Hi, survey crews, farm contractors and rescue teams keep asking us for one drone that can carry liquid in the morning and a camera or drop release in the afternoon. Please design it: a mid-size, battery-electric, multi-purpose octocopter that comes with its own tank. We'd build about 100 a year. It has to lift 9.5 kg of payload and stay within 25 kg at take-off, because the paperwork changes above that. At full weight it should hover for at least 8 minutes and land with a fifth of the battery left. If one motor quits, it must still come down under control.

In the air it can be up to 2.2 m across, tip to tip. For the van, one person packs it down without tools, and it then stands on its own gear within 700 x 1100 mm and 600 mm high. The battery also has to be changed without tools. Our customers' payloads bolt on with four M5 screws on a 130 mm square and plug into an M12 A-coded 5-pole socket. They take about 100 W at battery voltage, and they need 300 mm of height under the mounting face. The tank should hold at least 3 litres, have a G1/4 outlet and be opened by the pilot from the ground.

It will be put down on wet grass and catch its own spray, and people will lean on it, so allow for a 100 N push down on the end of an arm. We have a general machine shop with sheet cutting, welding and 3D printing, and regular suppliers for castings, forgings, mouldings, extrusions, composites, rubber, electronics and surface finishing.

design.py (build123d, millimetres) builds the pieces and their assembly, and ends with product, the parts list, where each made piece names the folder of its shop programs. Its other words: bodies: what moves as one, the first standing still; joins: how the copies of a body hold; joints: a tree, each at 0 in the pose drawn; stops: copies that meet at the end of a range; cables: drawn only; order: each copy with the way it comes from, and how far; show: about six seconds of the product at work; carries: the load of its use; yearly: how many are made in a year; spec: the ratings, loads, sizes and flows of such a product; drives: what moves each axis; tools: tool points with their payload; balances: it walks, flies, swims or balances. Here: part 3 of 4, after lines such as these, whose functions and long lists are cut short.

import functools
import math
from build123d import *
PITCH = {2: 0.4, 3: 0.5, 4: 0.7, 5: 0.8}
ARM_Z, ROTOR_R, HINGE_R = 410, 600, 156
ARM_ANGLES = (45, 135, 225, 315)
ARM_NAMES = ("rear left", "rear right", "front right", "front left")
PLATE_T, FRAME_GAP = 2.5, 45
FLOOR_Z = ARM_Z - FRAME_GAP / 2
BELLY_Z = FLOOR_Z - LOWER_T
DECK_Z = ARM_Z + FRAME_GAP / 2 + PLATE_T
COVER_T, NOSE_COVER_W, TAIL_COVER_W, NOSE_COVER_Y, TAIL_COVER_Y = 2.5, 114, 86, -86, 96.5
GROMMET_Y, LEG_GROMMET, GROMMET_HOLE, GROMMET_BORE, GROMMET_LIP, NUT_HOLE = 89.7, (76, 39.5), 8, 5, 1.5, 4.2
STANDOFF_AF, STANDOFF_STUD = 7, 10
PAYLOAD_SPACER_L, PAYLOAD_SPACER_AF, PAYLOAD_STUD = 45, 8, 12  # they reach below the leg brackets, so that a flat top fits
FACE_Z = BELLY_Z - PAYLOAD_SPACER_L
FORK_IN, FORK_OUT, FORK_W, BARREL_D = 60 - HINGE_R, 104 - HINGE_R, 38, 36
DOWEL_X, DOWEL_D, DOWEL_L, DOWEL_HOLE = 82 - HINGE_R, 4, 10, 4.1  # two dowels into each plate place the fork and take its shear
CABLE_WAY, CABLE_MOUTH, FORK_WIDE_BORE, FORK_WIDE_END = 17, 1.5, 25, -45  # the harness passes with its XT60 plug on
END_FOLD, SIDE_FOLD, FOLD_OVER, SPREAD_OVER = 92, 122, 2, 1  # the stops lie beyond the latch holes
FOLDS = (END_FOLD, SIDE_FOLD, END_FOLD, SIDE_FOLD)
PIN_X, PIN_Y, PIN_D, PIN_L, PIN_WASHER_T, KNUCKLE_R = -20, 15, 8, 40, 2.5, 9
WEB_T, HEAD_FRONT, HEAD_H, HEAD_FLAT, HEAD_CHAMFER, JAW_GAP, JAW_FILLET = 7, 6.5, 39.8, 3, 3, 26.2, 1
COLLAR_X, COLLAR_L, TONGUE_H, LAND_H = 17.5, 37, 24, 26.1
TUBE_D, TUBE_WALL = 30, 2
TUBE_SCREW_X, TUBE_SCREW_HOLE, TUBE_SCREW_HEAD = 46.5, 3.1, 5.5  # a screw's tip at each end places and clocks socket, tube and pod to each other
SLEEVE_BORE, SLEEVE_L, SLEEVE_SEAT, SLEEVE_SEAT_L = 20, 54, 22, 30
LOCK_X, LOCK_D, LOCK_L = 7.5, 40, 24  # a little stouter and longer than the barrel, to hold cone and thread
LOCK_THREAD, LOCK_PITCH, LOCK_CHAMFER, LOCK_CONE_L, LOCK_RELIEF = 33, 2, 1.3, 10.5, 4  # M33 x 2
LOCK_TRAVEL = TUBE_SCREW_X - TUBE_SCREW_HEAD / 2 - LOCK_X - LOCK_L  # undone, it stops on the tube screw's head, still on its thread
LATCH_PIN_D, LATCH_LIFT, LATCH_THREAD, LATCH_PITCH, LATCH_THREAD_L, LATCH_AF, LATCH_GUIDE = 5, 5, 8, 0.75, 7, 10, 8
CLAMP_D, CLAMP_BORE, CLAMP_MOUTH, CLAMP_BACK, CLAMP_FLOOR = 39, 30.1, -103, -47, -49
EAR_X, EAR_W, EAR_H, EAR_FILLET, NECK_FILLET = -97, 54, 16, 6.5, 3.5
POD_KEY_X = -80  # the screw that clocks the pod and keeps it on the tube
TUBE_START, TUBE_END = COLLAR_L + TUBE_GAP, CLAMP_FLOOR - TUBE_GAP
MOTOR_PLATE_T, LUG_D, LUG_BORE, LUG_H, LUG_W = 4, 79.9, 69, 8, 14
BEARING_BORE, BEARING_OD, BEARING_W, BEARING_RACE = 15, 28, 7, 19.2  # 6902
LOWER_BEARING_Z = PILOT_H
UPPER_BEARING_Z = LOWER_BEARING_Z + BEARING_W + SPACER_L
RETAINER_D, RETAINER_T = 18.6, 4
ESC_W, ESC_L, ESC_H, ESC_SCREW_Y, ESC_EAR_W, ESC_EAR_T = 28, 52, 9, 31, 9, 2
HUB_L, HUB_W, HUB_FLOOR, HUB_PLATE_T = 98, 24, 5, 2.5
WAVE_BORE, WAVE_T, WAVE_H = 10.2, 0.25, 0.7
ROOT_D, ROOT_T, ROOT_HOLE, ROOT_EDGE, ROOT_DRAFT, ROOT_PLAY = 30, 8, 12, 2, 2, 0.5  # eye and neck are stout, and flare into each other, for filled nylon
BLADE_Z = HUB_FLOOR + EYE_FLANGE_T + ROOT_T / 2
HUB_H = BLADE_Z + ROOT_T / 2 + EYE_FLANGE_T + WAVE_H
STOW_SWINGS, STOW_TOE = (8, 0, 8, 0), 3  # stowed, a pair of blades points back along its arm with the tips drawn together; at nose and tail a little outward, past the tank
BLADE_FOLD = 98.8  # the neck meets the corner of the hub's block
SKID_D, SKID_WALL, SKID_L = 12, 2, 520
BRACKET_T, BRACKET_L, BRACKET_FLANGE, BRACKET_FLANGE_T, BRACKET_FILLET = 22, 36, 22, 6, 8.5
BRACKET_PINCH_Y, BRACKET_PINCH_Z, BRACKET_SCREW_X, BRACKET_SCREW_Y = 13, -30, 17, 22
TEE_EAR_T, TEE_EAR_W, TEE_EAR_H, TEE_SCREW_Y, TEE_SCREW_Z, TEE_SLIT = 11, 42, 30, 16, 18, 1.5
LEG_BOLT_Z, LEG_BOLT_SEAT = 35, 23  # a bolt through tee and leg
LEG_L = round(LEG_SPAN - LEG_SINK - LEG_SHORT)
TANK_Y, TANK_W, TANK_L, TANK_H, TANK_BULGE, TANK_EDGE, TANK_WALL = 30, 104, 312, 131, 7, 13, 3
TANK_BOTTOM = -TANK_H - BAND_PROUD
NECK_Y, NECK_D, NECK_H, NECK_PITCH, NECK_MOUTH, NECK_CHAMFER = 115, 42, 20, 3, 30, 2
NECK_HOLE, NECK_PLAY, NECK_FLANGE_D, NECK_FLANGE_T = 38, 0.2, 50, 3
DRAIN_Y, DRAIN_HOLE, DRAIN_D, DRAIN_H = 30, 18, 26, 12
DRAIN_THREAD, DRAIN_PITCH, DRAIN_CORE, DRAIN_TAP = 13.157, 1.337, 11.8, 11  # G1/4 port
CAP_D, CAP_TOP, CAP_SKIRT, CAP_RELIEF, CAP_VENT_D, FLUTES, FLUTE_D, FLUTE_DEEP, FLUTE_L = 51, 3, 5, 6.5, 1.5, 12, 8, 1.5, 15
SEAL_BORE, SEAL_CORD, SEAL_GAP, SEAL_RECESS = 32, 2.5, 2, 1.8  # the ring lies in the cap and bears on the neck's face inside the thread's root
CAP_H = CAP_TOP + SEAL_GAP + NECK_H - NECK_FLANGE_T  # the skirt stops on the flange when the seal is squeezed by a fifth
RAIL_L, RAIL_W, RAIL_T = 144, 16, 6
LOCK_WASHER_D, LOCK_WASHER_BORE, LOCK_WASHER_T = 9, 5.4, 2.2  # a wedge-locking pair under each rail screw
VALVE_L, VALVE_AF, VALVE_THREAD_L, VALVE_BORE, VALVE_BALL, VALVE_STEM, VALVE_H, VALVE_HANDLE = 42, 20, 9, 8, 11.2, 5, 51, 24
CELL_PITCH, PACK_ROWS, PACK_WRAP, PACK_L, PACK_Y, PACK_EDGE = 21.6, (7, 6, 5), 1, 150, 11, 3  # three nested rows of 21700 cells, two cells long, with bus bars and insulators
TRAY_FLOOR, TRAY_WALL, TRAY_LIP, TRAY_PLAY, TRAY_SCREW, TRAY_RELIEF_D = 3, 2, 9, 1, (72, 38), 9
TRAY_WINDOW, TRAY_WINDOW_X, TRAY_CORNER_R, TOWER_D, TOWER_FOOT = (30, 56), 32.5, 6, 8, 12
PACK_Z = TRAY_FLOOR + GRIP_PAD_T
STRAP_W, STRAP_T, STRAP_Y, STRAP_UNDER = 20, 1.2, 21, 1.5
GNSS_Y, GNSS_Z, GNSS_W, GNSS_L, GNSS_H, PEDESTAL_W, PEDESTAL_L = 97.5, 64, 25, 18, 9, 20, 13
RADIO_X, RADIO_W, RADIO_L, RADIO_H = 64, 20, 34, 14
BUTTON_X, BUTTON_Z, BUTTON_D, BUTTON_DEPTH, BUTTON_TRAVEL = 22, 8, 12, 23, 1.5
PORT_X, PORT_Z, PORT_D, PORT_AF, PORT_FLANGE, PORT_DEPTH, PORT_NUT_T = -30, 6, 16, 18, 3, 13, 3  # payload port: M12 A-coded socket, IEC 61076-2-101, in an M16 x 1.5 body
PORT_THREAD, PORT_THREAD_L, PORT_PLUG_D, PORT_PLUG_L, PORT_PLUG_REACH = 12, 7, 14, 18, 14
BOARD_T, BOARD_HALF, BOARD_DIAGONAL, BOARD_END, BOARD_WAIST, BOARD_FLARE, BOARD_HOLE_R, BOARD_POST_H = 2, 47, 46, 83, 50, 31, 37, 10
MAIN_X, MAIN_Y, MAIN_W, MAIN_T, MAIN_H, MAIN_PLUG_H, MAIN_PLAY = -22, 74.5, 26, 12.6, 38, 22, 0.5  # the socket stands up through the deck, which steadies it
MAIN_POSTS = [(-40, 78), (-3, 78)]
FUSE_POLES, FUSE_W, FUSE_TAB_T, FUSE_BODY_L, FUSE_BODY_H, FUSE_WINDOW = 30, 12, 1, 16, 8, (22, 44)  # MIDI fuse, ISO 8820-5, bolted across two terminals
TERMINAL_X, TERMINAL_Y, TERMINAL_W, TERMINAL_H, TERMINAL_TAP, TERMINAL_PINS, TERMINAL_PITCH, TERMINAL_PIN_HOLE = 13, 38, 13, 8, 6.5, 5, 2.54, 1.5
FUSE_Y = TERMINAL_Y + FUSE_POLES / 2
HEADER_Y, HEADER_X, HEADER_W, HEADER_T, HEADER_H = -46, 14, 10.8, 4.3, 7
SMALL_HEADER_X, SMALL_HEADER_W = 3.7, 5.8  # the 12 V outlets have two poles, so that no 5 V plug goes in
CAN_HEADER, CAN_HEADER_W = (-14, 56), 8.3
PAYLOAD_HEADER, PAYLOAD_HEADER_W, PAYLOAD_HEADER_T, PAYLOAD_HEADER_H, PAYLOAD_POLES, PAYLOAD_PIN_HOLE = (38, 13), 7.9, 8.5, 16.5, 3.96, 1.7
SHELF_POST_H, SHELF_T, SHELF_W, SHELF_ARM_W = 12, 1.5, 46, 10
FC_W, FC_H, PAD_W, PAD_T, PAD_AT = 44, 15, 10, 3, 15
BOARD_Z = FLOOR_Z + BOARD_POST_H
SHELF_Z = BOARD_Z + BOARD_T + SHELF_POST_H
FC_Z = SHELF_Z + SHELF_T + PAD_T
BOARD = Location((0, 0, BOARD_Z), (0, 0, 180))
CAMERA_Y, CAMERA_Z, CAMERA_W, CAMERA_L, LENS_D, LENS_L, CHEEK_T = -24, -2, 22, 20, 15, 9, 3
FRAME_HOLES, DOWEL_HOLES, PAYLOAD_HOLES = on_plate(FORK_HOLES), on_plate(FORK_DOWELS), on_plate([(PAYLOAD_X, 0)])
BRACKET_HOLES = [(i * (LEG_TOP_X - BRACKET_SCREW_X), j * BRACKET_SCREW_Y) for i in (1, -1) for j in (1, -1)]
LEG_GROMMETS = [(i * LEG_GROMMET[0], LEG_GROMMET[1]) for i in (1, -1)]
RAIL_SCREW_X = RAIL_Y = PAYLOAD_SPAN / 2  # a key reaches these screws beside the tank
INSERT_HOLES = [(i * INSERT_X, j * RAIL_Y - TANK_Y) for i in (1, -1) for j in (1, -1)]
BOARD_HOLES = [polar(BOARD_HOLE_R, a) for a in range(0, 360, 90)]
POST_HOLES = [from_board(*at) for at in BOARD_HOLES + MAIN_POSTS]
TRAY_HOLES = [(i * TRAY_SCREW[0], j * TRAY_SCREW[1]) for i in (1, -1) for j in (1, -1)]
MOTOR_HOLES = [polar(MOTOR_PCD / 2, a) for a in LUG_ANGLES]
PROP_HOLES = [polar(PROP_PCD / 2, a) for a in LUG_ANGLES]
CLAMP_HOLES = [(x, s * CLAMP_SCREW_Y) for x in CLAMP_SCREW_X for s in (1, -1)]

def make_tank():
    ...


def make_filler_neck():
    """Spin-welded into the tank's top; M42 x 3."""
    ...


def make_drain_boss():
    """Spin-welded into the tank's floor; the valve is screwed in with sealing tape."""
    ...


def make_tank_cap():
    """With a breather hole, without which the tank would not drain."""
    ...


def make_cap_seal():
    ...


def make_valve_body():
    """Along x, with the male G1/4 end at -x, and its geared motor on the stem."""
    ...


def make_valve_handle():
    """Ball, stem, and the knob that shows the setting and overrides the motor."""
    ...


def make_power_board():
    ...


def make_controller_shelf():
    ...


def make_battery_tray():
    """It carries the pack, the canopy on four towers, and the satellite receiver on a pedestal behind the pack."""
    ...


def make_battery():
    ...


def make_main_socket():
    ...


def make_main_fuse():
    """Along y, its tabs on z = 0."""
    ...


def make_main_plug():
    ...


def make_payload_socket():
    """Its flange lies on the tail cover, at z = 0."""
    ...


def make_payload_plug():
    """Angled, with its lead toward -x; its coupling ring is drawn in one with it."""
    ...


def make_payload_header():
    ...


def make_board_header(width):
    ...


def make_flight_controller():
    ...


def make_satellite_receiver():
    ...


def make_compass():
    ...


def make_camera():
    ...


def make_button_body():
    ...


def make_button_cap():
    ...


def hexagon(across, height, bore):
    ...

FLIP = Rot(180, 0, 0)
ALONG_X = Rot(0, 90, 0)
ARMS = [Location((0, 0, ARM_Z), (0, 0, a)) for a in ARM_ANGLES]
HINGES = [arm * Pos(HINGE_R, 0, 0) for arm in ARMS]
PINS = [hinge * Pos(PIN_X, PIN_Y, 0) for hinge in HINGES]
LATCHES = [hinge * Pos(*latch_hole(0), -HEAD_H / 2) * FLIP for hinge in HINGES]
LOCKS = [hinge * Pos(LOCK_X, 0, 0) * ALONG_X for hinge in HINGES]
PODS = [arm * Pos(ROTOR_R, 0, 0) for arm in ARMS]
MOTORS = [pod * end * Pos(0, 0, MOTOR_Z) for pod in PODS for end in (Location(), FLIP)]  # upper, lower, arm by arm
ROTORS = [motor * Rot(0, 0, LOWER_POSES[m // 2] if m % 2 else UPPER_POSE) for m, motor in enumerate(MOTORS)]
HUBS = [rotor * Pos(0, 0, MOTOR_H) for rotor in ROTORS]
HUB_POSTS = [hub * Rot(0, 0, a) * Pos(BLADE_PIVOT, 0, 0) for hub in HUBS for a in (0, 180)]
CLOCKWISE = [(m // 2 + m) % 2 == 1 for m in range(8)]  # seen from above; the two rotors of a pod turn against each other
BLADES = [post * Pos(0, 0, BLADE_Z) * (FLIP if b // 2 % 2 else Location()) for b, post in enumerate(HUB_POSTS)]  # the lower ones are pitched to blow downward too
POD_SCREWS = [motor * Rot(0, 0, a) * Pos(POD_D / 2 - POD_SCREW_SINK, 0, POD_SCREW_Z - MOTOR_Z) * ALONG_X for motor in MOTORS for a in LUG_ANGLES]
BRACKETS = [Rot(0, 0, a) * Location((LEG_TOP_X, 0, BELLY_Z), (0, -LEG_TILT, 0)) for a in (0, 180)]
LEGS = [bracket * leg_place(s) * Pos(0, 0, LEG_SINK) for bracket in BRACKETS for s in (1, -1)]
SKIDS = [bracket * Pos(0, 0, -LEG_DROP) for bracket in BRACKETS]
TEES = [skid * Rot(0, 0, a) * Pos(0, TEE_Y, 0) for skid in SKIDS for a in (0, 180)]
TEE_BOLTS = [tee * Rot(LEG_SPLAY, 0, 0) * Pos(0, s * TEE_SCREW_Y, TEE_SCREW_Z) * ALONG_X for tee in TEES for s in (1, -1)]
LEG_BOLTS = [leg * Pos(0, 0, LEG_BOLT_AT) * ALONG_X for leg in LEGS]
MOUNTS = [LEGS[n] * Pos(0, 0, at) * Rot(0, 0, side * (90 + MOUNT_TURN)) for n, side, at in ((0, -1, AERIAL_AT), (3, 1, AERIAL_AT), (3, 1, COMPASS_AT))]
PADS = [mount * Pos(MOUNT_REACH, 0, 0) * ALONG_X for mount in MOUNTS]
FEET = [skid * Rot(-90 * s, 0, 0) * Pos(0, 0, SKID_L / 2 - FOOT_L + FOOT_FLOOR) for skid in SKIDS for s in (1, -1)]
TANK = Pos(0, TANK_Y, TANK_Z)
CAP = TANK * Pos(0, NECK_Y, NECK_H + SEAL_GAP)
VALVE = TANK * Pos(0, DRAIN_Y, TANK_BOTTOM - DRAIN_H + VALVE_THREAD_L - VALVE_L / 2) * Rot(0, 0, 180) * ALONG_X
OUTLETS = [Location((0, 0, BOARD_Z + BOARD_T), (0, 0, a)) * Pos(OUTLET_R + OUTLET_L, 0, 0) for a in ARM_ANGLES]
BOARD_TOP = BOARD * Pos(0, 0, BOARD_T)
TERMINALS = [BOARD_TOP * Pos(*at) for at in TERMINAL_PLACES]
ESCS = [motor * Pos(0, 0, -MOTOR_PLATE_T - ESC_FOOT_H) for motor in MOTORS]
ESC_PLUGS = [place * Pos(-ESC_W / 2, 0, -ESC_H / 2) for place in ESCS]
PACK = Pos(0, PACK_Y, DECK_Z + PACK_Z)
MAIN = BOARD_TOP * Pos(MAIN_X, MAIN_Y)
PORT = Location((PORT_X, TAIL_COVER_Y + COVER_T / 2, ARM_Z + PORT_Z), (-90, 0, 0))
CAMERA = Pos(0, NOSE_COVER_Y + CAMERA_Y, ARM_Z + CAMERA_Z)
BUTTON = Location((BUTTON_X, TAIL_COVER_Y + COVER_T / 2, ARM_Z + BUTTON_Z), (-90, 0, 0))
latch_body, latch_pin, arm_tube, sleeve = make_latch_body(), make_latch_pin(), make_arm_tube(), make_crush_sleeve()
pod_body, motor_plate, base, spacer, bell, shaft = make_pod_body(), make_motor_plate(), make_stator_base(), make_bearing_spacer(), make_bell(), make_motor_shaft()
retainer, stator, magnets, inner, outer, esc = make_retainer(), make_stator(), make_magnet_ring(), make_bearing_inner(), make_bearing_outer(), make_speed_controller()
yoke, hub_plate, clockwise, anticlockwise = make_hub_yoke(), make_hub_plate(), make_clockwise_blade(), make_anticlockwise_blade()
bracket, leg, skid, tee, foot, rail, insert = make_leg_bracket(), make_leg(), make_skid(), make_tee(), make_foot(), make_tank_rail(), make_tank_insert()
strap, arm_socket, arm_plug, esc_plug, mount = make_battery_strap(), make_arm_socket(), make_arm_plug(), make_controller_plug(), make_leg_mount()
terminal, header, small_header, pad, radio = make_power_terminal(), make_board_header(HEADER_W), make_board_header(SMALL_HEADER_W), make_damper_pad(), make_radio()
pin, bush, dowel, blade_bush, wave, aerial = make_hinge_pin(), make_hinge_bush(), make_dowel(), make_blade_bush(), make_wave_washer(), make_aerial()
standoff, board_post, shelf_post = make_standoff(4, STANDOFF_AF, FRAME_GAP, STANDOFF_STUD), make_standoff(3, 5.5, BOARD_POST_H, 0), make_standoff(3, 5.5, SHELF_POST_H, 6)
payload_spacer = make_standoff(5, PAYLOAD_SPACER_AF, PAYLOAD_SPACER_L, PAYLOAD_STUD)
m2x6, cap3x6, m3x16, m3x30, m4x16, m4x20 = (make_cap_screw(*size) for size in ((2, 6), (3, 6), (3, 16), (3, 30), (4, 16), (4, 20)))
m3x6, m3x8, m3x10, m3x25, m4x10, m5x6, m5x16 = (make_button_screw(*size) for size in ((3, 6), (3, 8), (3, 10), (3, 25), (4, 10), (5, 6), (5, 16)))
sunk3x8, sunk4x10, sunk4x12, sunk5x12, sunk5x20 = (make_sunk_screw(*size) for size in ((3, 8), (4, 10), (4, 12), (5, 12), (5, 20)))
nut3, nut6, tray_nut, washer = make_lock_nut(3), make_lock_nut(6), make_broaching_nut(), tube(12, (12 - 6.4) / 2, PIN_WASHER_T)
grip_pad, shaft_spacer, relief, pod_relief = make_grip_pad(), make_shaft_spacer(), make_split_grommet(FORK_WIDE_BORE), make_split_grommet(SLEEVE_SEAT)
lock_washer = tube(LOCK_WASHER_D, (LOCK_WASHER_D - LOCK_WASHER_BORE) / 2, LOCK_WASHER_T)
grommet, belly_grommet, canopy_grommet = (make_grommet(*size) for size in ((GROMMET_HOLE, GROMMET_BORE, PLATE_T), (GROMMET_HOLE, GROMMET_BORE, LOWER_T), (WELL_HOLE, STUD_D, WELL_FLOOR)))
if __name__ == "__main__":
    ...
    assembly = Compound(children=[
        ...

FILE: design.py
        *[place * Pos(0, 0, HEAD_H / 2 - PIN_L) * pin for place in PINS],  # Hinge pin
        *[place * Pos(0, 0, HEAD_H / 2 - PIN_L) * FLIP * washer for place in PINS],  # Hinge washer
        *[place * Pos(0, 0, HEAD_H / 2 - PIN_L - PIN_WASHER_T) * FLIP * nut6 for place in PINS],  # Hinge nut
        *[place * latch_body for place in LATCHES],  # Latch body
        *[place * latch_pin for place in LATCHES],  # Latch pin
        *[hinge * Pos(TUBE_START, 0, 0) * ALONG_X * arm_tube for hinge in HINGES],  # Arm tube
        *[hinge * Pos(TUBE_SCREW_X, 0, TUBE_D / 2) * cap3x6 for hinge in HINGES],  # Tube screw
        *[pod * Location((TUBE_END, 0, 0), (0, -90, 0)) * sleeve for pod in PODS],  # Crush sleeve
        *[pod * Pos(TUBE_END - SLEEVE_SEAT_L, 0, 0) * ALONG_X * pod_relief for pod in PODS],  # Pod grommet
        *[pod * pod_body for pod in PODS],  # Pod body
        *[pod * Pos(x, y, EAR_H / 2) * m4x16 for pod in PODS for x, y in CLAMP_HOLES],  # Clamp screw
        *[pod * Pos(POD_KEY_X, 0, CLAMP_D / 2) * m3x6 for pod in PODS],  # Pod key screw
        *[motor * motor_plate for motor in MOTORS],  # Motor plate
        *[place * sunk3x8 for place in POD_SCREWS],  # Pod screw
        *[motor * Pos(x, y, -MOTOR_PLATE_T) * FLIP * sunk4x10 for motor in MOTORS for x, y in MOTOR_HOLES],  # Motor screw
        *[place * esc for place in ESCS],  # Speed controller
        *[place * Pos(0, s * ESC_SCREW_Y, -ESC_EAR_T) * FLIP * m3x10 for place in ESCS for s in (1, -1)],  # Controller screw
        *[place * esc_plug for place in ESC_PLUGS],  # Controller plug
        *[motor * base for motor in MOTORS],  # Stator base
        *[motor * stator for motor in MOTORS],  # Stator
        *[motor * Pos(0, 0, z) * outer for motor in MOTORS for z in (UPPER_BEARING_Z, LOWER_BEARING_Z)],  # Bearing outer ring
        *[motor * Pos(0, 0, z) * inner for motor in MOTORS for z in (UPPER_BEARING_Z, LOWER_BEARING_Z)],  # Bearing inner ring
        *[motor * Pos(0, 0, LOWER_BEARING_Z + BEARING_W) * spacer for motor in MOTORS],  # Bearing spacer
        *[motor * Pos(0, 0, LOWER_BEARING_Z + BEARING_W) * shaft_spacer for motor in MOTORS],  # Shaft spacer
        *[rotor * bell for rotor in ROTORS],  # Bell
        *[rotor * magnets for rotor in ROTORS],  # Magnet ring
        *[rotor * shaft for rotor in ROTORS],  # Motor shaft
        *[rotor * Pos(0, 0, LOWER_BEARING_Z - RETAINER_T) * FLIP * retainer for rotor in ROTORS],  # Retainer
        *[rotor * Pos(0, 0, LOWER_BEARING_Z - RETAINER_T) * FLIP * sunk5x12 for rotor in ROTORS],  # Retainer screw
        *[hub * yoke for hub in HUBS],  # Hub yoke
        *[hub * Pos(0, 0, HUB_H) * hub_plate for hub in HUBS],  # Hub plate
        *[hub * Pos(x, y, HUB_H + HUB_PLATE_T) * m3x25 for hub in HUBS for x, y in PROP_HOLES],  # Hub screw
        *[place * Pos(0, 0, HUB_H + HUB_PLATE_T) * m4x10 for place in HUB_POSTS],  # Blade screw
        *[place * Pos(0, 0, BLADE_Z) * end * Pos(0, 0, ROOT_T / 2) * blade_bush for place in HUB_POSTS for end in (Location(), FLIP)],  # Blade bush
        *[place * Pos(0, 0, HUB_H - WAVE_H) * wave for place in HUB_POSTS],  # Wave washer
        *[place * clockwise for b, place in enumerate(BLADES) if CLOCKWISE[b // 2]],  # Clockwise blade
        *[place * anticlockwise for b, place in enumerate(BLADES) if not CLOCKWISE[b // 2]],  # Anticlockwise blade
        *[place * bracket for place in BRACKETS],  # Leg bracket
        *[Pos(x, y, FLOOR_Z) * m4x10 for x, y in BRACKET_HOLES],  # Bracket screw
        *[place * Pos(BRACKET_T / 2, s * BRACKET_PINCH_Y, BRACKET_PINCH_Z) * ALONG_X * m4x20 for place in BRACKETS for s in (1, -1)],  # Leg screw
        *[place * leg for place in LEGS],  # Leg
        *[place * Location((0, SKID_L / 2, 0), (90, 0, 0)) * skid for place in SKIDS],  # Skid
        *[place * tee for place in TEES],  # Tee
        *[place * Pos(0, 0, TEE_EAR_T / 2) * m3x16 for place in TEE_BOLTS],  # Tee screw
        *[place * Pos(0, 0, -TEE_EAR_T / 2) * FLIP * nut3 for place in TEE_BOLTS],  # Tee nut
        *[place * Pos(0, 0, LEG_BOLT_SEAT / 2) * m3x30 for place in LEG_BOLTS],  # Leg bolt
        *[place * Pos(0, 0, -LEG_BOLT_SEAT / 2) * FLIP * nut3 for place in LEG_BOLTS],  # Leg nut
        *[place * mount for place in MOUNTS],  # Leg mount
        *[place * aerial for place in PADS[:2]],  # Aerial
        PADS[2] * make_compass(),  # Compass-1
        *[Pos(x, y, FLOOR_Z) * belly_grommet for x, y in LEG_GROMMETS],  # Belly grommet
        *[place * foot for place in FEET],  # Foot
        TANK * make_tank(),  # Tank-1
        TANK * Pos(0, NECK_Y, 0) * make_filler_neck(),  # Filler neck-1
        TANK * Pos(0, DRAIN_Y, TANK_BOTTOM) * FLIP * make_drain_boss(),  # Drain boss-1
        CAP * make_tank_cap(),  # Tank cap-1
        CAP * Pos(0, 0, -SEAL_GAP / 2) * make_cap_seal(),  # Cap seal-1
        VALVE * make_valve_body(),  # Drain valve-1
        VALVE * Rot(0, 0, -90) * make_valve_handle(),  # Valve handle-1
        *[TANK * Pos(x, y, 0) * insert for x, y in INSERT_HOLES],  # Tank insert
        *[Pos(x, y, BELLY_Z) * FLIP * payload_spacer for x, y in PAYLOAD_HOLES],  # Payload spacer
        *[Pos(0, s * RAIL_Y, FACE_Z) * rail for s in (1, -1)],  # Tank rail
        *[Pos(x, TANK_Y + y, FACE_Z) * sunk5x20 for x, y in INSERT_HOLES],  # Tank screw
        *[Pos(x, y, FACE_Z - RAIL_T) * FLIP * lock_washer for x, y in PAYLOAD_HOLES],  # Rail washer
        *[Pos(x, y, FACE_Z - RAIL_T - LOCK_WASHER_T) * FLIP * m5x16 for x, y in PAYLOAD_HOLES],  # Rail screw
        BOARD * make_power_board(),  # Power board-1
        *[Pos(x, y, FLOOR_Z) * board_post for x, y in POST_HOLES],  # Board post
        *[Pos(x, y, BELLY_Z) * FLIP * m3x8 for x, y in POST_HOLES],  # Board screw
        *[place * arm_socket for place in OUTLETS],  # Arm socket
        *[place * arm_plug for place in OUTLETS],  # Arm plug
        *[place * terminal for place in TERMINALS],  # Power terminal
        BOARD_TOP * Pos(TERMINAL_X, FUSE_Y, TERMINAL_H) * make_main_fuse(),  # Main fuse-1
        *[place * Pos(0, 0, TERMINAL_H + FUSE_TAB_T) * m5x6 for place in TERMINALS],  # Terminal screw
        *[BOARD_TOP * Pos(s * HEADER_X, HEADER_Y) * header for s in (1, -1)],  # Board header
        *[BOARD_TOP * Pos(s * SMALL_HEADER_X, HEADER_Y) * small_header for s in (1, -1)],  # Small header
        BOARD_TOP * Pos(*CAN_HEADER) * make_board_header(CAN_HEADER_W),  # CAN header-1
        BOARD_TOP * Pos(*PAYLOAD_HEADER) * make_payload_header(),  # Payload header-1
        *[Pos(x, y, BOARD_Z + BOARD_T) * shelf_post for x, y in BOARD_HOLES],  # Shelf post
        Pos(0, 0, SHELF_Z) * make_controller_shelf(),  # Controller shelf-1
        *[Pos(x, y, SHELF_Z + SHELF_T) * m3x6 for x, y in BOARD_HOLES],  # Shelf screw
        *[Pos(i * PAD_AT, j * PAD_AT, SHELF_Z + SHELF_T) * pad for i in (1, -1) for j in (1, -1)],  # Damper pad
        Pos(0, 0, FC_Z) * make_flight_controller(),  # Flight controller-1
        Pos(RADIO_X, 0, FLOOR_Z) * radio,  # Data radio-1
        Pos(-RADIO_X, 0, FLOOR_Z) * radio,  # Control receiver-1
        Pos(0, GNSS_Y, DECK_Z + GNSS_Z) * make_satellite_receiver(),  # Satellite receiver-1
        CAMERA * make_camera(),  # Camera-1
        *[CAMERA * Location((s * (CAMERA_W / 2 + CHEEK_T), 0, 0), (0, 90 * s, 0)) * m2x6 for s in (1, -1)],  # Camera screw
        BUTTON * make_button_body(),  # Arming switch-1
        BUTTON * make_button_cap(),  # Arming button-1
        BUTTON * Pos(0, 0, -COVER_T - 3) * hexagon(14, 3, BUTTON_D),  # Switch nut-1
        PORT * make_payload_socket(),  # Payload socket-1
        PORT * Pos(0, 0, -COVER_T - PORT_NUT_T) * hexagon(PORT_AF + 1, PORT_NUT_T, PORT_D),  # Payload nut-1
        PORT * Pos(0, 0, PORT_FLANGE) * make_payload_plug(),  # Payload plug-1
        Pos(0, GROMMET_Y, DECK_Z) * grommet,  # Grommet-1
        Location((0, NOSE_COVER_Y - COVER_T / 2, ARM_Z + CAMERA_Z), (90, 0, 0)) * grommet,  # Grommet-2
        Pos(0, 0, DECK_Z) * make_battery_tray(),  # Battery tray-1
        *[Pos(x, y, DECK_Z + TRAY_FLOOR) * sunk3x8 for x, y in TRAY_HOLES],  # Tray screw
        *[Pos(x, y, DECK_Z - PLATE_T) * FLIP * tray_nut for x, y in TRAY_HOLES],  # Tray nut
        *[Pos(s * TRAY_WINDOW_X, PACK_Y, DECK_Z + TRAY_FLOOR) * grip_pad for s in (1, -1)],  # Grip pad
        PACK * make_battery(),  # Battery-1

        *[Pos(0, s * STRAP_Y, DECK_Z + PACK_Z) * strap for s in (1, -1)],  # Battery strap
        MAIN * make_main_socket(),  # Battery socket-1
        MAIN * Pos(0, 0, MAIN_H) * make_main_plug(),  # Battery plug-1
        *[BOARD_TOP * Pos(*at) * m3x6 for at in MAIN_POSTS],  # Socket screw
    ])


# The product

def spot(place, x=0, y=0, z=0):
    return [round(v, 3) for v in (place * Pos(x, y, z)).position]


def way(place, x=0, y=0, z=0):
    return [round(v, 6) for v in ((place * Pos(x, y, z)).position - place.position).normalized()]


def nth(piece, index, each=1):
    """The copies of a piece that belong to arm, motor or post number index."""
    return [f"{piece}-{index * each + n + 1}" for n in range(each)]


def every(piece, count):
    return nth(piece, 0, count)


def put(copies, direction=None, travel=30):
    return {"put": copies, "from": direction, "travel": travel} if direction else {"put": copies}


def thread(male, size, start, end, pitch=None):
    return {"male": male, "d": size, "pitch": pitch or PITCH[size], "from": list(start), "to": list(end)}


def made(folder, material, finish, **more):
    return {"folder": folder, "material": material, "finish": finish, **more}


def bought(name, material, finish, grams, **more):
    return {"bought": name, "material": material, "finish": finish, "grams": grams, **more}


def screw(name):
    return {"bought": name, "finish": "blackened steel"}


def standoff_entry(size, height, stud, grams, material="aluminium", finish="black anodised"):
    threads = [thread(False, size, (0, 0, height), (0, 0, height - 2 * size)), thread(True, size, (0, 0, 0), (0, 0, -stud))] if stud else [thread(False, size, (0, 0, height), (0, 0, 0))]
    return bought(f"hexagon standoff M{size} x {height}" + (f" + {stud}, male-female" if stud else ", female-female") + f", {material}", material, finish, grams, threads=threads)


ALLOY, DURAL, ANODISED = "aluminium 6061-T6", "aluminium 7075-T6", "black anodised"
CARBON, CARBON_LOOK = DURAL, "#2b2b2d paint"
BLACK = "#262626 plastic"
FRAMELESS = "frameless brushless outrunner motor 7913, 24 slots, 28 poles, 100 KV, 44 V 1400 W"
LATCH_NAME = "mini index plunger M8x0.75, hardened pin 5, travel 5, knob 21, spring 5 to 12 N, stainless"
VALVE_NAME = "mini ball valve G1/4, male to female, with geared servo motor 12 to 60 V 3 W, PWM input, 2 N m, 90 deg in 3 s, IP67, and override knob"
PORT_NAME = "sealed panel socket M12, A-coded, 5 poles, 60 V 4 A, IP67, with leads and nut"
SWITCH_NAME = "sealed arming switch M12 x 0.75, momentary, flush, 36 V 2 A, with nut"
COLLAR_THREAD = thread(True, LOCK_THREAD, (COLLAR_L, 0, 0), (COLLAR_X + 1.5 * LOCK_PITCH, 0, 0), LOCK_PITCH)

pieces = {
    "Lower plate": made("lower_plate", CARBON, CARBON_LOOK),
    "Upper plate": made("upper_plate", CARBON, CARBON_LOOK),
    "Canopy": made("canopy", "PC-ABS", "#303032 paint"),
    "Nose cover": made("nose_cover", "PA12", BLACK),
    "Tail cover": made("tail_cover", "PA12", BLACK),
    "Hinge fork": made("hinge_fork", DURAL, ANODISED),
    "Side hinge fork": made("side_hinge_fork", DURAL, ANODISED),
    "Hinge socket": made("hinge_socket", DURAL, ANODISED, threads=[COLLAR_THREAD]),
    "Side hinge socket": made("side_hinge_socket", DURAL, ANODISED, threads=[COLLAR_THREAD]),
    "Lock sleeve": made("lock_sleeve", DURAL, ANODISED, threads=[thread(False, LOCK_THREAD, (0, 0, LOCK_CONE_L + LOCK_RELIEF), (0, 0, LOCK_L), LOCK_PITCH)]),
    "Harness roller": made("harness_roller", "acetal (POM)", BLACK),
    "Arm tube": made("arm_tube", CARBON, CARBON_LOOK),
    "Crush sleeve": made("crush_sleeve", ALLOY, "aluminium"),
    "Pod body": made("pod_body", ALLOY, ANODISED),
    "Motor plate": made("motor_plate", ALLOY, ANODISED),
    "Stator base": made("stator_base", ALLOY, ANODISED),
    "Bearing spacer": made("bearing_spacer", ALLOY, "aluminium"),
    "Shaft spacer": made("shaft_spacer", ALLOY, "aluminium"),
    "Bell": made("bell", ALLOY, ANODISED),
    "Motor shaft": made("motor_shaft", "stainless steel 420", "stainless steel"),
    "Retainer": made("retainer", ALLOY, "aluminium"),
    "Hub yoke": made("hub_yoke", DURAL, ANODISED),
    "Hub plate": made("hub_plate", DURAL, ANODISED),
    "Clockwise blade": made("clockwise_blade", "PA6-GF30", "#3c3c3e plastic"),
    "Anticlockwise blade": made("anticlockwise_blade", "PA6-GF30", "#3c3c3e plastic"),
    "Blade bush": made("blade_bush", "brass C360", "brass"),
    "Leg bracket": made("leg_bracket", ALLOY, ANODISED),
    "Leg": made("leg", CARBON, CARBON_LOOK),
    "Skid": made("skid", CARBON, CARBON_LOOK),
    "Tee": made("tee", "PA12", BLACK),
    "Leg mount": made("leg_mount", "PA12", BLACK),
    "Foot": made("foot", "rubber EPDM", "black rubber"),
    "Tank": made("tank", "HDPE", "white plastic"),
    "Drain boss": made("drain_boss", "HDPE", "white plastic", threads=[thread(False, DRAIN_THREAD, (0, 0, DRAIN_H), (0, 0, DRAIN_H - DRAIN_TAP), DRAIN_PITCH)]),
    "Filler neck": made("filler_neck", "HDPE", "white plastic", threads=[thread(True, NECK_D, (0, 0, NECK_H), (0, 0, NECK_FLANGE_T + 1.5 * NECK_PITCH), NECK_PITCH)]),
    "Tank cap": made("tank_cap", "acetal (POM)", BLACK, threads=[thread(False, NECK_D, (0, 0, CAP_TOP - CAP_H + CAP_SKIRT), (0, 0, -CAP_RELIEF), NECK_PITCH)]),
    "Tank rail": made("tank_rail", ALLOY, ANODISED),
    "Power board": made("power_board", "FR4", "green"),
    "Controller shelf": made("controller_shelf", CARBON, CARBON_LOOK),
    "Battery tray": made("battery_tray", "PA12", BLACK),
    "Stator": bought(FRAMELESS, "copper on silicon steel", "copper", 210),
    "Magnet ring": bought(FRAMELESS, "steel and neodymium", "#2b2b2d paint", 95),
    "Bearing outer ring": {"bought": "BEARING 6902"},
    "Bearing inner ring": {"bought": "BEARING 6902"},
    "Speed controller": bought("brushless speed controller 12S 60 A, potted, sensorless, on two feet, with an XT30 2+2 socket", "aluminium and resin", "#b02020 paint", 45),
    "Controller plug": bought("cable plug XT30 2+2, two power poles and two signal pins, 30 A peak", "PA6 and brass", BLACK, 2),
    "Battery": bought("lithium-ion battery pack 12S3P 44.4 V 15 Ah, 36 tabless 21700 cells, 180 A, 270 A peak, with thermistor and a protection board 72 x 46 x 7 that balances, "
                      "cuts off charging and reports each cell by CAN", "lithium-ion cells", "#2f5fa8 plastic", 2800),
    "Grip pad": bought("self-adhesive battery grip pad, 1 mm silicone rubber", "silicone", "black rubber", 9),
    "Battery strap": bought("hook-and-loop battery strap 20 x 500", "fabric", "black fabric", 8, flexible=True),
    "Battery socket": bought("upright anti-spark board socket QS8, 2 poles and 2 signal pins, 110 A, 300 A peak", "PA6 and brass", "#e8a010 plastic", 22),
    "Main fuse": bought("bolt-down fuse 200 A 58 V, MIDI size, M5 holes 30 apart", "PA6 and copper", BLACK, 6),
    "Battery plug": bought("anti-spark plug QS8, 2 poles and 2 signal pins, 110 A, 300 A peak", "PA6 and brass", "#e8a010 plastic", 18),
    "Arm socket": bought("board socket XT60PW, 2 poles, 60 A", "PA6 and brass", "yellow plastic", 4),
    "Arm plug": bought("cable plug XT60, 2 poles, 60 A", "PA6 and brass", "yellow plastic", 4),
    "Power terminal": bought("press-fit power terminal M5, 25 pins, 13 x 13, 250 A", "brass", "tin", 11, threads=[thread(False, 5, (0, 0, TERMINAL_H), (0, 0, TERMINAL_H - TERMINAL_TAP))]),
    "Payload socket": bought(PORT_NAME, "nickel brass and PA6", "nickel", 15, threads=[thread(True, PORT_D, (0, 0, 0), (0, 0, -PORT_DEPTH), 1.5),
                                                                                       thread(False, PORT_THREAD, (0, 0, PORT_FLANGE), (0, 0, PORT_FLANGE - PORT_THREAD_L - 1), 1)]),
    "Payload nut": bought(PORT_NAME, "nickel brass", "nickel", 2.8, threads=[thread(False, PORT_D, (0, 0, 0), (0, 0, PORT_NUT_T), 1.5)]),
    "Payload plug": bought("angled cable plug M12, A-coded, 5 poles, 60 V 4 A, IP67", "TPU and brass", BLACK, 14, threads=[thread(True, PORT_THREAD, (0, 0, 0), (0, 0, -PORT_THREAD_L), 1)]),
    "Payload header": bought("keyed board header JST VH, 2 poles, 10 A, with its plug", "PA6 and brass", "white plastic", 1.5),
    "CAN header": bought("keyed board header JST GH, 4 poles, with its plug", "PA6 and brass", "white plastic", 0.4),
    "Board header": bought("keyed board header JST GH, 6 poles, with its plug", "PA6 and brass", "white plastic", 0.6),
    "Small header": bought("keyed board header JST GH, 2 poles, with its plug", "PA6 and brass", "white plastic", 0.3),
    "Flight controller": bought("flight controller 5 V 2.5 W, 480 MHz, three inertial sensors, two barometers, 14 outputs, two CAN buses", "aluminium and FR4", "#e06a10 paint", 70),
    "Damper pad": bought("self-adhesive damping pad 10 x 10 x 3", "foam", "grey foam", 0.2),
    "Data radio": bought("telemetry and video radio 12 V 4 W, with coaxial socket", "aluminium and FR4", "grey paint", 30),
    "Control receiver": bought("radio control receiver 5 V 0.5 W, with coaxial socket", "ABS and FR4", "grey plastic", 14),
    "Aerial": bought("sealed flat dipole aerial 2.4 GHz, 70 x 10, with coaxial lead and plug", "ABS and FR4", BLACK, 6),
    "Satellite receiver": bought("GNSS receiver with patch aerial, CAN, 5 V 0.3 W", "ABS and FR4", "grey plastic", 12),
    "Compass": bought("sealed three-axis compass, CAN, 5 V 0.1 W", "ABS and FR4", BLACK, 5),
    "Camera": bought("pilot's camera 22 x 22, 12 V 1 W", "ABS and glass", "#4a4a4c plastic", 14, threads=[thread(False, 2, (s * CAMERA_W / 2, 0, 0), (s * (CAMERA_W / 2 - 4), 0, 0)) for s in (1, -1)]),
    "Arming switch": bought(SWITCH_NAME, "stainless steel 304", "stainless steel", 5, threads=[thread(True, BUTTON_D, (0, 0, 0), (0, 0, -12), 0.75)]),
    "Arming button": bought(SWITCH_NAME, "stainless steel 304", "red plastic", 0.8),
    "Switch nut": bought(SWITCH_NAME, "nickel brass", "nickel", 1.1, threads=[thread(False, BUTTON_D, (0, 0, 0), (0, 0, 3), 0.75)]),
    "Grommet": bought("rubber grommet for an 8 mm hole, 8 x 5, 2.5 mm panel", "rubber EPDM", "black rubber", 0.4),
    "Belly grommet": bought("rubber grommet for an 8 mm hole, 8 x 5, 4 mm panel", "rubber EPDM", "black rubber", 0.4),
    "Canopy grommet": bought("rubber canopy grommet for an 8 mm hole, 8 x 4, 2 mm panel", "rubber EPDM", "black rubber", 0.4),
    "Harness grommet": bought("split rubber grommet 25 x 12, bore 10, grips a bundle of 10.5 to 12 mm", "rubber EPDM", "black rubber", 5.8),
    "Pod grommet": bought("split rubber grommet 22 x 12, bore 10, grips a bundle of 10.5 to 12 mm", "rubber EPDM", "black rubber", 4.3),
    "Drain valve": bought(VALVE_NAME, "brass and PA6", "nickel", 160, threads=[thread(True, DRAIN_THREAD, (-VALVE_L / 2, 0, 0), (VALVE_THREAD_L - VALVE_L / 2, 0, 0), DRAIN_PITCH)]),
    "Valve handle": bought(VALVE_NAME, "aluminium", "red", 7),
    "Cap seal": {"bought": f"ORING {SEAL_BORE}x{SEAL_CORD}", "material": "rubber EPDM"},
    "Tank insert": bought("closed-end blind rivet nut M5, knurled, flat head with seal, sheet 2-4, stainless", "stainless steel 304", "stainless steel", 3, threads=[thread(False, 5, (0, 0, -6), (0, 0, -15))]),
    "Hinge pin": bought("shoulder screw 8 x 40, M6, ISO 7379, 12.9", "alloy steel 12.9", "blackened steel", 23, threads=[thread(True, 6, (0, 0, -2.4), (0, 0, -11), 1)]),
    "Hinge bush": bought("flanged composite bush 8 x 10 x 5.5, flange 15", "mild steel strip with sintered bronze and PTFE lining", "tin-plated steel", 1.9),
    "Hinge washer": bought("thick washer 6.4 x 12 x 2.5, stainless", "stainless steel 304", "stainless steel", 1.6),
    "Rail washer": bought("wedge-locking washer pair M5, 5.4 x 9 x 2.2, DIN 25201, stainless", "stainless steel 316", "stainless steel", 0.7),
    "Latch body": bought(LATCH_NAME, "stainless steel 303", "blackened steel", 5, threads=[thread(True, LATCH_THREAD, (0, 0, 0), (0, 0, -LATCH_THREAD_L), LATCH_PITCH)]),
    "Latch pin": bought(LATCH_NAME, "hardened stainless steel pin with a PA6 knob", BLACK, 6),
    "Fork dowel": {"bought": f"ISO2338 {DOWEL_D}x{DOWEL_L}"},
    "Tray nut": bought("broaching nut M3 for laminate, knurled shank, 4.2 hole, stainless", "stainless steel 303", "stainless steel", 0.3, threads=[thread(False, 3, (0, 0, 1.5), (0, 0, -1.5))]),
    "Wave washer": bought("wave spring washer 10 x 16 x 0.25, for 10 mm shaft, 90 N", "spring steel", "bright steel", 0.2, flexible=True),
    "Frame standoff": standoff_entry(4, FRAME_GAP, STANDOFF_STUD, 5),
    "Payload spacer": standoff_entry(5, PAYLOAD_SPACER_L, PAYLOAD_STUD, 7),
    "Board post": standoff_entry(3, BOARD_POST_H, 0, 0.5),
    "Shelf post": standoff_entry(3, SHELF_POST_H, 6, 0.4, "PA6-GF30", BLACK),  # it insulates, beside the fuse's terminal
    **{name: screw(size) for name, size in {  # every screw without a lock nut is set with medium threadlocker
        "Belly screw": "ISO10642 M4x12", "Deck screw": "ISO7380 M4x10", "Hinge nut": "ISO7040 M6", "Tube screw": "ISO4762 M3x6", "Pod key screw": "ISO7380 M3x6",
        "Clamp screw": "ISO4762 M4x16", "Pod screw": "ISO10642 M3x8", "Motor screw": "ISO10642 M4x10", "Controller screw": "ISO7380 M3x10",
        "Retainer screw": "ISO10642 M5x12", "Hub screw": "ISO7380 M3x25", "Blade screw": "ISO7380 M4x10", "Bracket screw": "ISO7380 M4x10",
        "Leg screw": "ISO4762 M4x20", "Terminal screw": "ISO7380 M5x6",
        "Board screw": "ISO7380 M3x8", "Shelf screw": "ISO7380 M3x6", "Camera screw": "ISO4762 M2x6", "Tray screw": "ISO10642 M3x8", "Socket screw": "ISO7380 M3x6"}.items()},
    **{name: screw(size) | {"material": "stainless steel 304"} for name, size in {  # A2, blackened, where spray and wet grass reach; tank and rail screws are set with threadlocker too
        "Tee screw": "ISO4762 M3x16", "Tee nut": "ISO10511 M3", "Leg bolt": "ISO4762 M3x30", "Leg nut": "ISO10511 M3", "Tank screw": "ISO10642 M5x20", "Rail screw": "ISO7380 M5x16"}.items()},
}

ZENITH, NADIR = [0, 0, 1], [0, 0, -1]
ROTOR_NAMES = [f"{arm} {end}" for arm in ARM_NAMES for end in ("upper", "lower")]
BLADE_COPIES = [f"{'Clockwise' if CLOCKWISE[b // 2] else 'Anticlockwise'} blade-{b // 4 * 2 + b % 2 + 1}" for b in range(16)]
BLADE_JOINTS = [f"{ROTOR_NAMES[b // 2]} blade {b % 2 + 1} fold" for b in range(16)]
FORK_COPIES, SOCKET_COPIES = ([f"{'Side hinge' if k % 2 else 'Hinge'} {piece}-{k // 2 + 1}" for k in range(4)] for piece in ("fork", "socket"))
SOLDERED = every("Board header", 2) + every("Small header", 2) + ["CAN header-1", "Payload header-1", "Battery socket-1"]
UNDONE = 360 * LOCK_TRAVEL / LOCK_PITCH
SPIN = [-1 if turn else 1 for turn in CLOCKWISE]

bodies, joints, joins, stops, drives = {"frame": ["Lower plate-1"]}, [], [], [], []
STOWED = {}  # each hub across its arm and all blades laid back along it, before any arm folds
for m, name in enumerate(ROTOR_NAMES):
    along = way(ROTORS[m], x=1)
    against_arm = (math.degrees(math.atan2(along[1], along[0])) - ARM_ANGLES[m // 2] + 180) % 360 - 180
    across, inward = math.copysign(90, against_arm), math.copysign(90 + STOW_TOE, against_arm)
    STOWED.update({f"{name} rotor": round(SPIN[m] * (across + STOW_SWINGS[m // 2] - against_arm), 1), BLADE_JOINTS[2 * m]: inward, BLADE_JOINTS[2 * m + 1]: -inward})

for k, name in enumerate(ARM_NAMES):  # with the craft standing, the nose and tail arms fold first and the side arms past their hinges; the latch drops in again at the folded end
    arm, fork_copy, socket_copy, (latch_copy,), (tube_copy,), (lock_copy,) = f"{name} arm", FORK_COPIES[k], SOCKET_COPIES[k], nth("Latch pin", k), nth("Arm tube", k), nth("Lock sleeve", k)
    bodies[arm] = [socket_copy] + [copy for piece, each in (
        ("Hinge bush", 2), ("Harness roller", 1), ("Arm tube", 1), ("Tube screw", 1), ("Crush sleeve", 1), ("Pod grommet", 1), ("Pod body", 1), ("Clamp screw", 4), ("Pod key screw", 1),
        ("Motor plate", 2), ("Pod screw", 8), ("Motor screw", 8), ("Speed controller", 2), ("Controller screw", 4), ("Controller plug", 2),
        ("Stator base", 2), ("Stator", 2), ("Bearing outer ring", 4), ("Bearing spacer", 2)) for copy in nth(piece, k, each)]
    bodies.update({f"{name} latch": [latch_copy], f"{name} sleeve": [lock_copy]})
    first, ahead = {f"{name} sleeve": UNDONE, f"{name} latch": LATCH_LIFT, **STOWED}, ARM_NAMES[(k + 1) % 4]
    if FOLDS[k] == SIDE_FOLD:
        first |= {f"{ahead} sleeve": UNDONE, f"{ahead} latch": LATCH_LIFT, f"{ahead} fold": END_FOLD}
    travel = [-SPREAD_OVER, FOLDS[k] + FOLD_OVER]
    joints += [{"name": f"{name} latch", "type": "slide", "on": "frame", "moves": f"{name} latch", "at": spot(LATCHES[k]), "axis": NADIR, "range": [0, LATCH_LIFT],
                "holds_by": [latch_copy] + nth("Latch body", k)},
               {"name": f"{name} fold", "type": "hinge", "on": "frame", "moves": arm, "at": spot(PINS[k]), "axis": ZENITH, "range": travel, "after": first, "holds_by": [socket_copy, latch_copy]},
               {"name": f"{name} sleeve", "type": "screw", "on": arm, "moves": f"{name} sleeve", "at": spot(LOCKS[k]), "axis": way(ARMS[k], x=1), "pitch": LOCK_PITCH, "range": [0, UNDONE]}]
    stops += [{"joint": f"{name} fold", "at": at, "between": [socket_copy, fork_copy]} for at in travel]
    stops += [{"joint": f"{name} sleeve", "at": at, "between": [lock_copy, copy]} for at, copy in ((0, fork_copy), (UNDONE, nth("Tube screw", k)[0]))]
    joins += [nth("Pod grommet", k) + nth("Crush sleeve", k) + ["press"]]
    joins += [[nth("Payload spacer", k)[0], fork_copy, "glue"], nth("Rail screw", k) + nth("Payload spacer", k) + ["glue"]]  # both by threadlocker
    joins += [[copy, socket_copy, "press"] for copy in nth("Hinge bush", k, 2)] + [[nth("Harness grommet", k)[0], fork_copy, "press"]]
    joins += [[copy, fork_copy, "press"] for copy in nth("Fork dowel", k, 4)]  # m6 in H7, drawn size on size
    joins += [[tube_copy, socket_copy, "glue"], [nth("Crush sleeve", k)[0], tube_copy, "glue"], [nth("Pod body", k)[0], tube_copy, "clamp"], [nth("Arm socket", k)[0], "Power board-1", "solder"]]
    joins += [[nth("Arm plug", k)[0], nth("Arm socket", k)[0], "press"]]  # its sprung contacts hold it

for m, name in enumerate(ROTOR_NAMES):
    rotor, (base_copy,), (bell_copy,), (shaft_copy,) = f"{name} rotor", nth("Stator base", m), nth("Bell", m), nth("Motor shaft", m)
    bodies[rotor] = [copy for piece, each in (("Bell", 1), ("Magnet ring", 1), ("Motor shaft", 1), ("Bearing inner ring", 2), ("Shaft spacer", 1), ("Retainer", 1), ("Retainer screw", 1), ("Hub yoke", 1),
                                              ("Hub plate", 1), ("Hub screw", 4), ("Blade screw", 2), ("Wave washer", 2)) for copy in nth(piece, m, each)]
    joints += [{"name": rotor, "type": "hinge", "on": f"{ARM_NAMES[m // 2]} arm", "moves": rotor, "at": spot(MOTORS[m], z=UPPER_BEARING_Z), "axis": [0, 0, SPIN[m]]}]
    drives += [{"joint": rotor, "by": nth("Stator", m) + nth("Magnet ring", m), "rated": 1.6, "peak": 3.0, "speed": 3600 * 6, "brake": False}]  # 25 kg hover on 1.25 N m at 2330 rpm
    joins += [[nth("Stator", m)[0], base_copy, "glue"], [nth("Magnet ring", m)[0], bell_copy, "glue"], [shaft_copy, bell_copy, "press"]]
    joins += [nth("Controller plug", m) + nth("Speed controller", m) + ["press"]]  # its sprung contacts hold it
    joins += [[copy, base_copy, "press"] for copy in nth("Bearing outer ring", m, 2)]  # a K7 seat, drawn size on size
    joins += [[copy, shaft_copy, "press"] for copy in nth("Bearing inner ring", m, 2)]  # a light push fit on j5, and clamped by the retainer
    joins += [[copy, tapped_copy, "glue"] for copies, tapped_copy in ((nth("Retainer screw", m), shaft_copy), (nth("Hub screw", m, 4), bell_copy),
                                                                    (nth("Blade screw", m, 2), nth("Hub yoke", m)[0])) for copy in copies]  # threadlocker
    for b in (2 * m, 2 * m + 1):
        leaf = BLADE_JOINTS[b].removesuffix(" fold")
        bodies[leaf] = [BLADE_COPIES[b]] + nth("Blade bush", b, 2)
        joins += [[copy, BLADE_COPIES[b], "press"] for copy in nth("Blade bush", b, 2)]
        joints += [{"name": BLADE_JOINTS[b], "type": "hinge", "on": rotor, "moves": leaf, "at": spot(BLADES[b]), "axis": ZENITH, "range": [-BLADE_FOLD, BLADE_FOLD],
                    "holds_by": nth("Wave washer", b) + nth("Blade bush", b, 2)[:1]}]
        stops += [{"joint": BLADE_JOINTS[b], "at": at, "between": [BLADE_COPIES[b]] + nth("Hub yoke", m)} for at in (-BLADE_FOLD, BLADE_FOLD)]

bodies.update({"cap": ["Tank cap-1", "Cap seal-1"], "valve handle": ["Valve handle-1"], "arming button": ["Arming button-1"]})
joints += [{"name": "cap", "type": "screw", "on": "frame", "moves": "cap", "at": spot(CAP), "axis": ZENITH, "pitch": NECK_PITCH, "range": [0, 2160], "comes_out": True},
           {"name": "drain", "type": "hinge", "on": "frame", "moves": "valve handle", "at": spot(VALVE), "axis": way(VALVE, z=1), "range": [0, 90]},
           {"name": "arming", "type": "slide", "on": "frame", "moves": "arming button", "at": spot(BUTTON), "axis": way(BUTTON, z=-1), "range": [0, BUTTON_TRAVEL]}]
drives += [{"joint": "drain", "by": ["Drain valve-1", "Valve handle-1"], "rated": 1.5, "peak": 2, "speed": 30, "brake": False}]
stops += [{"joint": "cap", "at": 0, "between": ["Tank cap-1", "Filler neck-1"]}]
for n in range(4):
    joins += [[f"Leg bracket-{n // 2 + 1}", f"Leg-{n + 1}", "clamp"], [f"Tee-{n + 1}", f"Leg-{n + 1}", "clamp"], [f"Tee-{n + 1}", f"Skid-{n // 2 + 1}", "clamp"],
              [f"Canopy grommet-{n + 1}", "Canopy-1", "snap"], [f"Canopy grommet-{n + 1}", "Battery tray-1", "snap"],  # the canopy pulls off by hand
              [f"Foot-{n + 1}", f"Skid-{n // 2 + 1}", "glue"], [f"Tank insert-{n + 1}", "Tank-1", "crimp"], [f"Tray nut-{n + 1}", "Upper plate-1", "press"],
              [f"Damper pad-{n + 1}", "Controller shelf-1", "glue"], [f"Damper pad-{n + 1}", "Flight controller-1", "glue"]]
for n in (1, 2):
    joins += [[f"Battery strap-{n}", "Battery tray-1", "tie"],  # closed on itself by hook and loop
              [f"Grip pad-{n}", "Battery tray-1", "glue"], [f"Power terminal-{n}", "Power board-1", "press"], [f"Belly grommet-{n}", "Lower plate-1", "snap"]]
joins += [["Battery plug-1", "Battery socket-1", "press"]]  # its sprung contacts hold it
joins += [[copy, "Power board-1", "solder"] for copy in SOLDERED]
joins += [["Data radio-1", "Lower plate-1", "glue"], ["Control receiver-1", "Lower plate-1", "glue"], ["Satellite receiver-1", "Battery tray-1", "glue"]]  # each stands on foam tape
for mount_copy, leg_copy, carried in zip(every("Leg mount", 3), ("Leg-1", "Leg-4", "Leg-4"), ("Aerial-1", "Aerial-2", "Compass-1")):
    joins += [[mount_copy, leg_copy, "glue"], [carried, mount_copy, "glue"]]
joins += [["Grommet-1", "Upper plate-1", "snap"], ["Grommet-2", "Nose cover-1", "snap"], ["Filler neck-1", "Tank-1", "weld"], ["Drain boss-1", "Tank-1", "weld"], ["Cap seal-1", "Tank cap-1", "press"]]


def motor_group(m):
    top, under = way(MOTORS[m], z=1), way(MOTORS[m], z=-1)
    rings = [[f"Bearing outer ring-{2 * m + n}", f"Bearing inner ring-{2 * m + n}"] for n in (1, 2)]
    return {"group": f"motor {m + 1}", "steps": [
        put(nth("Stator base", m)), put(rings[0], under), put(nth("Bearing spacer", m) + nth("Shaft spacer", m), under), put(rings[1], under), put(nth("Stator", m), top),
        {"group": f"bell {m + 1}", "steps": [put(nth("Bell", m)), put(nth("Motor shaft", m), top, 40), put(nth("Magnet ring", m), under)]},
        put([f"@bell {m + 1}"], top), put(nth("Retainer", m), under), put(nth("Retainer screw", m), under), put(nth("Motor plate", m), under),
        put(nth("Motor screw", m, 4), under), put(nth("Speed controller", m), under), put(nth("Controller screw", m, 2), under),
        put(nth("Controller plug", m), way(MOTORS[m], x=-1), 10)]}


def propeller_group(m):
    """Built on the bench from two blades paired by moment, and balanced on a mandrel in its pilot bore."""
    top, under, steps = way(HUBS[m], z=1), way(HUBS[m], z=-1), [put(nth("Hub yoke", m))]
    for b in (2 * m, 2 * m + 1):
        steps += [{"group": f"blade {b + 1}", "steps": [put([BLADE_COPIES[b]]), *[put([copy], side, 10) for copy, side in zip(nth("Blade bush", b, 2), (top, under))]]}, put([f"@blade {b + 1}"], top)]
    return {"group": f"propeller {m + 1}", "steps": steps + [put(nth(piece, m, each), top) for piece, each in (("Wave washer", 2), ("Hub plate", 1), ("Blade screw", 2))]}


def arm_group(k):
    out, pod = way(ARMS[k], x=1), [put(nth("Pod body", k))]
    for m in (2 * k, 2 * k + 1):
        pod += [motor_group(m), put([f"@motor {m + 1}"], way(MOTORS[m], z=1))]
        pod += [put([copy], way(POD_SCREWS[4 * m + n], z=1), 12) for n, copy in enumerate(nth("Pod screw", m, 4))]
    return {"group": f"arm {k + 1}", "steps": [
        put([SOCKET_COPIES[k]]), *[put([copy], side, 10) for copy, side in zip(nth("Hinge bush", k, 2), (ZENITH, NADIR))], put(nth("Lock sleeve", k), out, 80),
        put(nth("Arm tube", k), out, 50), put(nth("Tube screw", k), ZENITH), put(nth("Crush sleeve", k), out, 60), put(nth("Pod grommet", k), out, 35),
        {"group": f"pod {k + 1}", "steps": pod}, put([f"@pod {k + 1}"], out, 60), put(nth("Pod key screw", k), ZENITH), put(nth("Clamp screw", k, 4), ZENITH)]}


order = [put(["Lower plate-1"]), put(every("Belly grommet", 2), ZENITH)]
for k in range(4):
    dowels = nth("Fork dowel", k, 4)
    order += [{"group": f"fork {k + 1}", "steps": [put([FORK_COPIES[k]]), put(dowels[:2], ZENITH), put(dowels[2:], NADIR)]}, put([f"@fork {k + 1}"], ZENITH, 50)]
order += [put(every("Belly screw", 16), NADIR), put(every("Payload spacer", 4), NADIR), put(every("Board post", 6), ZENITH), put(every("Board screw", 6), NADIR),
          put(every("Leg bracket", 2), NADIR, 50), put(every("Bracket screw", 4), ZENITH), put(every("Frame standoff", 4), ZENITH)]
for n in range(2):
    for copy in (2 * n, 2 * n + 1):
        down = way(LEGS[copy], z=1)
        order += [put([f"Leg-{copy + 1}"], down, 40), *[put([mount_copy], down, LEG_L) for mount_copy in {0: ["Leg mount-1"], 3: ["Leg mount-2", "Leg mount-3"]}.get(copy, [])],
                  put([f"Tee-{copy + 1}"], down, 50), put([f"Leg bolt-{copy + 1}"], way(LEG_BOLTS[copy], z=1), 35), put([f"Leg nut-{copy + 1}"], way(LEG_BOLTS[copy], z=-1), 10)]
    order += [put(nth("Skid", n), [0, -1, 0], SKID_L), put(nth("Leg screw", n, 2), way(BRACKETS[n], x=1))]
    for copy in (2 * n, 2 * n + 1):
        order += [put(nth("Tee screw", copy, 2), way(TEES[copy], x=1), 20), put(nth("Tee nut", copy, 2), way(TEES[copy], x=-1), 10), put([f"Foot-{copy + 1}"], way(FEET[copy], z=1))]
order += [put([copy], way(place, z=1), 15) for copy, place in zip(("Aerial-1", "Aerial-2", "Compass-1"), PADS)]
order += [
    {"group": "board", "steps": [put(["Power board-1"]), put(every("Arm socket", 4) + every("Power terminal", 2) + SOLDERED, ZENITH)]},
    put(["@board"], ZENITH, 50), put(every("Shelf post", 4) + every("Socket screw", 2), ZENITH, 45), put(["Main fuse-1"], ZENITH), put(every("Terminal screw", 2), ZENITH)]
for k in range(4):  # each arm comes wired and tested; its plug is fed through the fork, and the split grommet goes on behind it
    order += [arm_group(k), put([f"@arm {k + 1}"], way(ARMS[k], x=1), 60), put(nth("Harness roller", k), way(ARMS[k], y=1), 20), put(nth("Hinge pin", k), ZENITH, 55),
              *[put(nth(piece, k), NADIR, 15) for piece in ("Hinge washer", "Hinge nut")], put(nth("Latch body", k) + nth("Latch pin", k), NADIR),
              {"put": nth("Harness grommet", k), "path": [[(FORK_IN - FORK_WIDE_END - 0.5) * v for v in way(ARMS[k], x=1)], [0, 0, 40]]},
              {"put": nth("Arm plug", k), "path": [[9 * v for v in way(ARMS[k], x=1)], [0, 0, 40]]}]
order += [
    put(["Controller shelf-1"], ZENITH), put(every("Shelf screw", 4), ZENITH), put(every("Damper pad", 4), ZENITH),
    put(["Flight controller-1", "Data radio-1", "Control receiver-1"], ZENITH, 50),
    {"group": "nose", "steps": [put(["Nose cover-1"]), put(["Grommet-2"], [0, 1, 0]), put(["Camera-1"], [0, -1, 0]), put(["Camera screw-1"], [1, 0, 0]), put(["Camera screw-2"], [-1, 0, 0])]},
    {"group": "tail", "steps": [put(["Tail cover-1"]), put(["Arming switch-1", "Arming button-1"], [0, 1, 0]), put(["Switch nut-1"], [0, -1, 0]),
                                put(["Payload socket-1"], [0, 1, 0]), put(["Payload nut-1"], [0, -1, 0])]},
    put(["@nose"], ZENITH, 55), put(["@tail"], ZENITH, 55),
    {"group": "deck", "steps": [put(["Upper plate-1"]), put(["Grommet-1"], ZENITH), put(every("Tray nut", 4), NADIR)]},
    put(["@deck"], ZENITH), put(every("Deck screw", 20), ZENITH), put(["Battery tray-1"], ZENITH), put(every("Tray screw", 4), ZENITH), put(["Satellite receiver-1"], ZENITH),
    put(every("Grip pad", 2), ZENITH), put(["Battery-1"], ZENITH, 75), {"put": every("Battery strap", 2), "in_place": "threaded"},
    {"group": "tank", "steps": [put(["Tank-1"]), put(["Filler neck-1"] + every("Tank insert", 4), ZENITH), put(["Drain boss-1"], NADIR), put(["Drain valve-1", "Valve handle-1"], NADIR),
                                put(every("Tank rail", 2), ZENITH), put(every("Tank screw", 4), ZENITH),
                                {"group": "cap", "steps": [put(["Tank cap-1"]), put(["Cap seal-1"], NADIR)]}, put(["@cap"], ZENITH)]},
    put(["@tank"], NADIR, 150), put(every("Rail washer", 4), NADIR), put(every("Rail screw", 4), NADIR), put(["Payload plug-1"], [0, 1, 0], 10)]
for m in range(8):
    order += [propeller_group(m), put([f"@propeller {m + 1}"], way(HUBS[m], z=1)), put(nth("Hub screw", m, 4), way(HUBS[m], z=1))]
order += [put(["Battery plug-1"], ZENITH, 12),  # last, with the tank filled and shut; the canopy goes on over it
          {"group": "canopy", "steps": [put(["Canopy-1"]), put(every("Canopy grommet", 4), ZENITH, 45)]}, put(["@canopy"], ZENITH, 135)]

# Rails
#   44.4 V, 65 A in hover at 25 kg, 100 A lasting, 240 A peak: one 12S pack with 8 AWG leads; its anti-spark plug, under the canopy's nose, is the isolator, and is pulled by hand;
#     its socket stands on the power board, whose planes lead the plus pole through the 200 A fuse and the shunts to the four arm outlets
#   44.4 V, 3 A: the payload port in the tail cover, behind a 4 A fuse of its own, with a PWM line and a CAN pair from the flight controller
#   5 V, twice 1 A: two regulators, each behind a 1 A fuse of its own, to the flight controller's two power inputs, with the voltage and current signals
#   12 V, 1 A: a third regulator behind a third fuse, with one outlet for the data radio and one for the camera
# Loads and inputs
#   each motor, 32 A peak: three 12 AWG phase leads from its own 60 A speed controller, which brakes it and senses its angle; no brake, no encoder
#   each speed controller, 8 A in hover and 30 A peak: a 14 AWG pair from its arm's XT60 outlet and a twisted signal pair from the flight controller, both on one keyed plug
#   pack's protection board: a CAN pair through the signal pins of the pack's plug and the power board to the flight controller, or to the charger; it reports cell voltages
#     and temperature, for the pilot's warning and the return, and never cuts the flight current
#   tank valve, 0.1 A: one lead to the payload port; it shuts when its signal fails; a pump, gimbal or release plugs in there instead
#   satellite receiver, compass, control receiver, data radio: one lead each to the flight controller; the compass is on the right rear leg, over 200 from the main leads
#   each radio: a coaxial lead to its aerial on a rear leg
#   arming button: two leads to the flight controller's safety input; it only permits a start, which the pilot gives by radio once he stands clear;
#     it or the radio's kill command stops all eight drives, and each stops if its signal fails
RED, DARK, SIGNAL = "red rubber", "black rubber", "grey rubber"
POWER_D, SIGNAL_D, SIGNAL_Z = 3.5, 2.5, 4.2  # each arm's six wires lie close in a black braided sleeve, which is left out
COIL_R, COIL_FROM, COIL_TO, COIL_TURNS = 7, 255, 475, 5  # between its two grommets the harness is a heat-set spiral: it gives the 32 that a fold draws, and takes them back
WORLD = Location()


def lead(diameter, finish, *legs):
    """Each leg: a body, a place, and points with their directions in that place."""
    return {"d": diameter, "finish": finish, "through": [[body, spot(place, *at), way(place, *to)] for body, place, points in legs for at, to in points]}
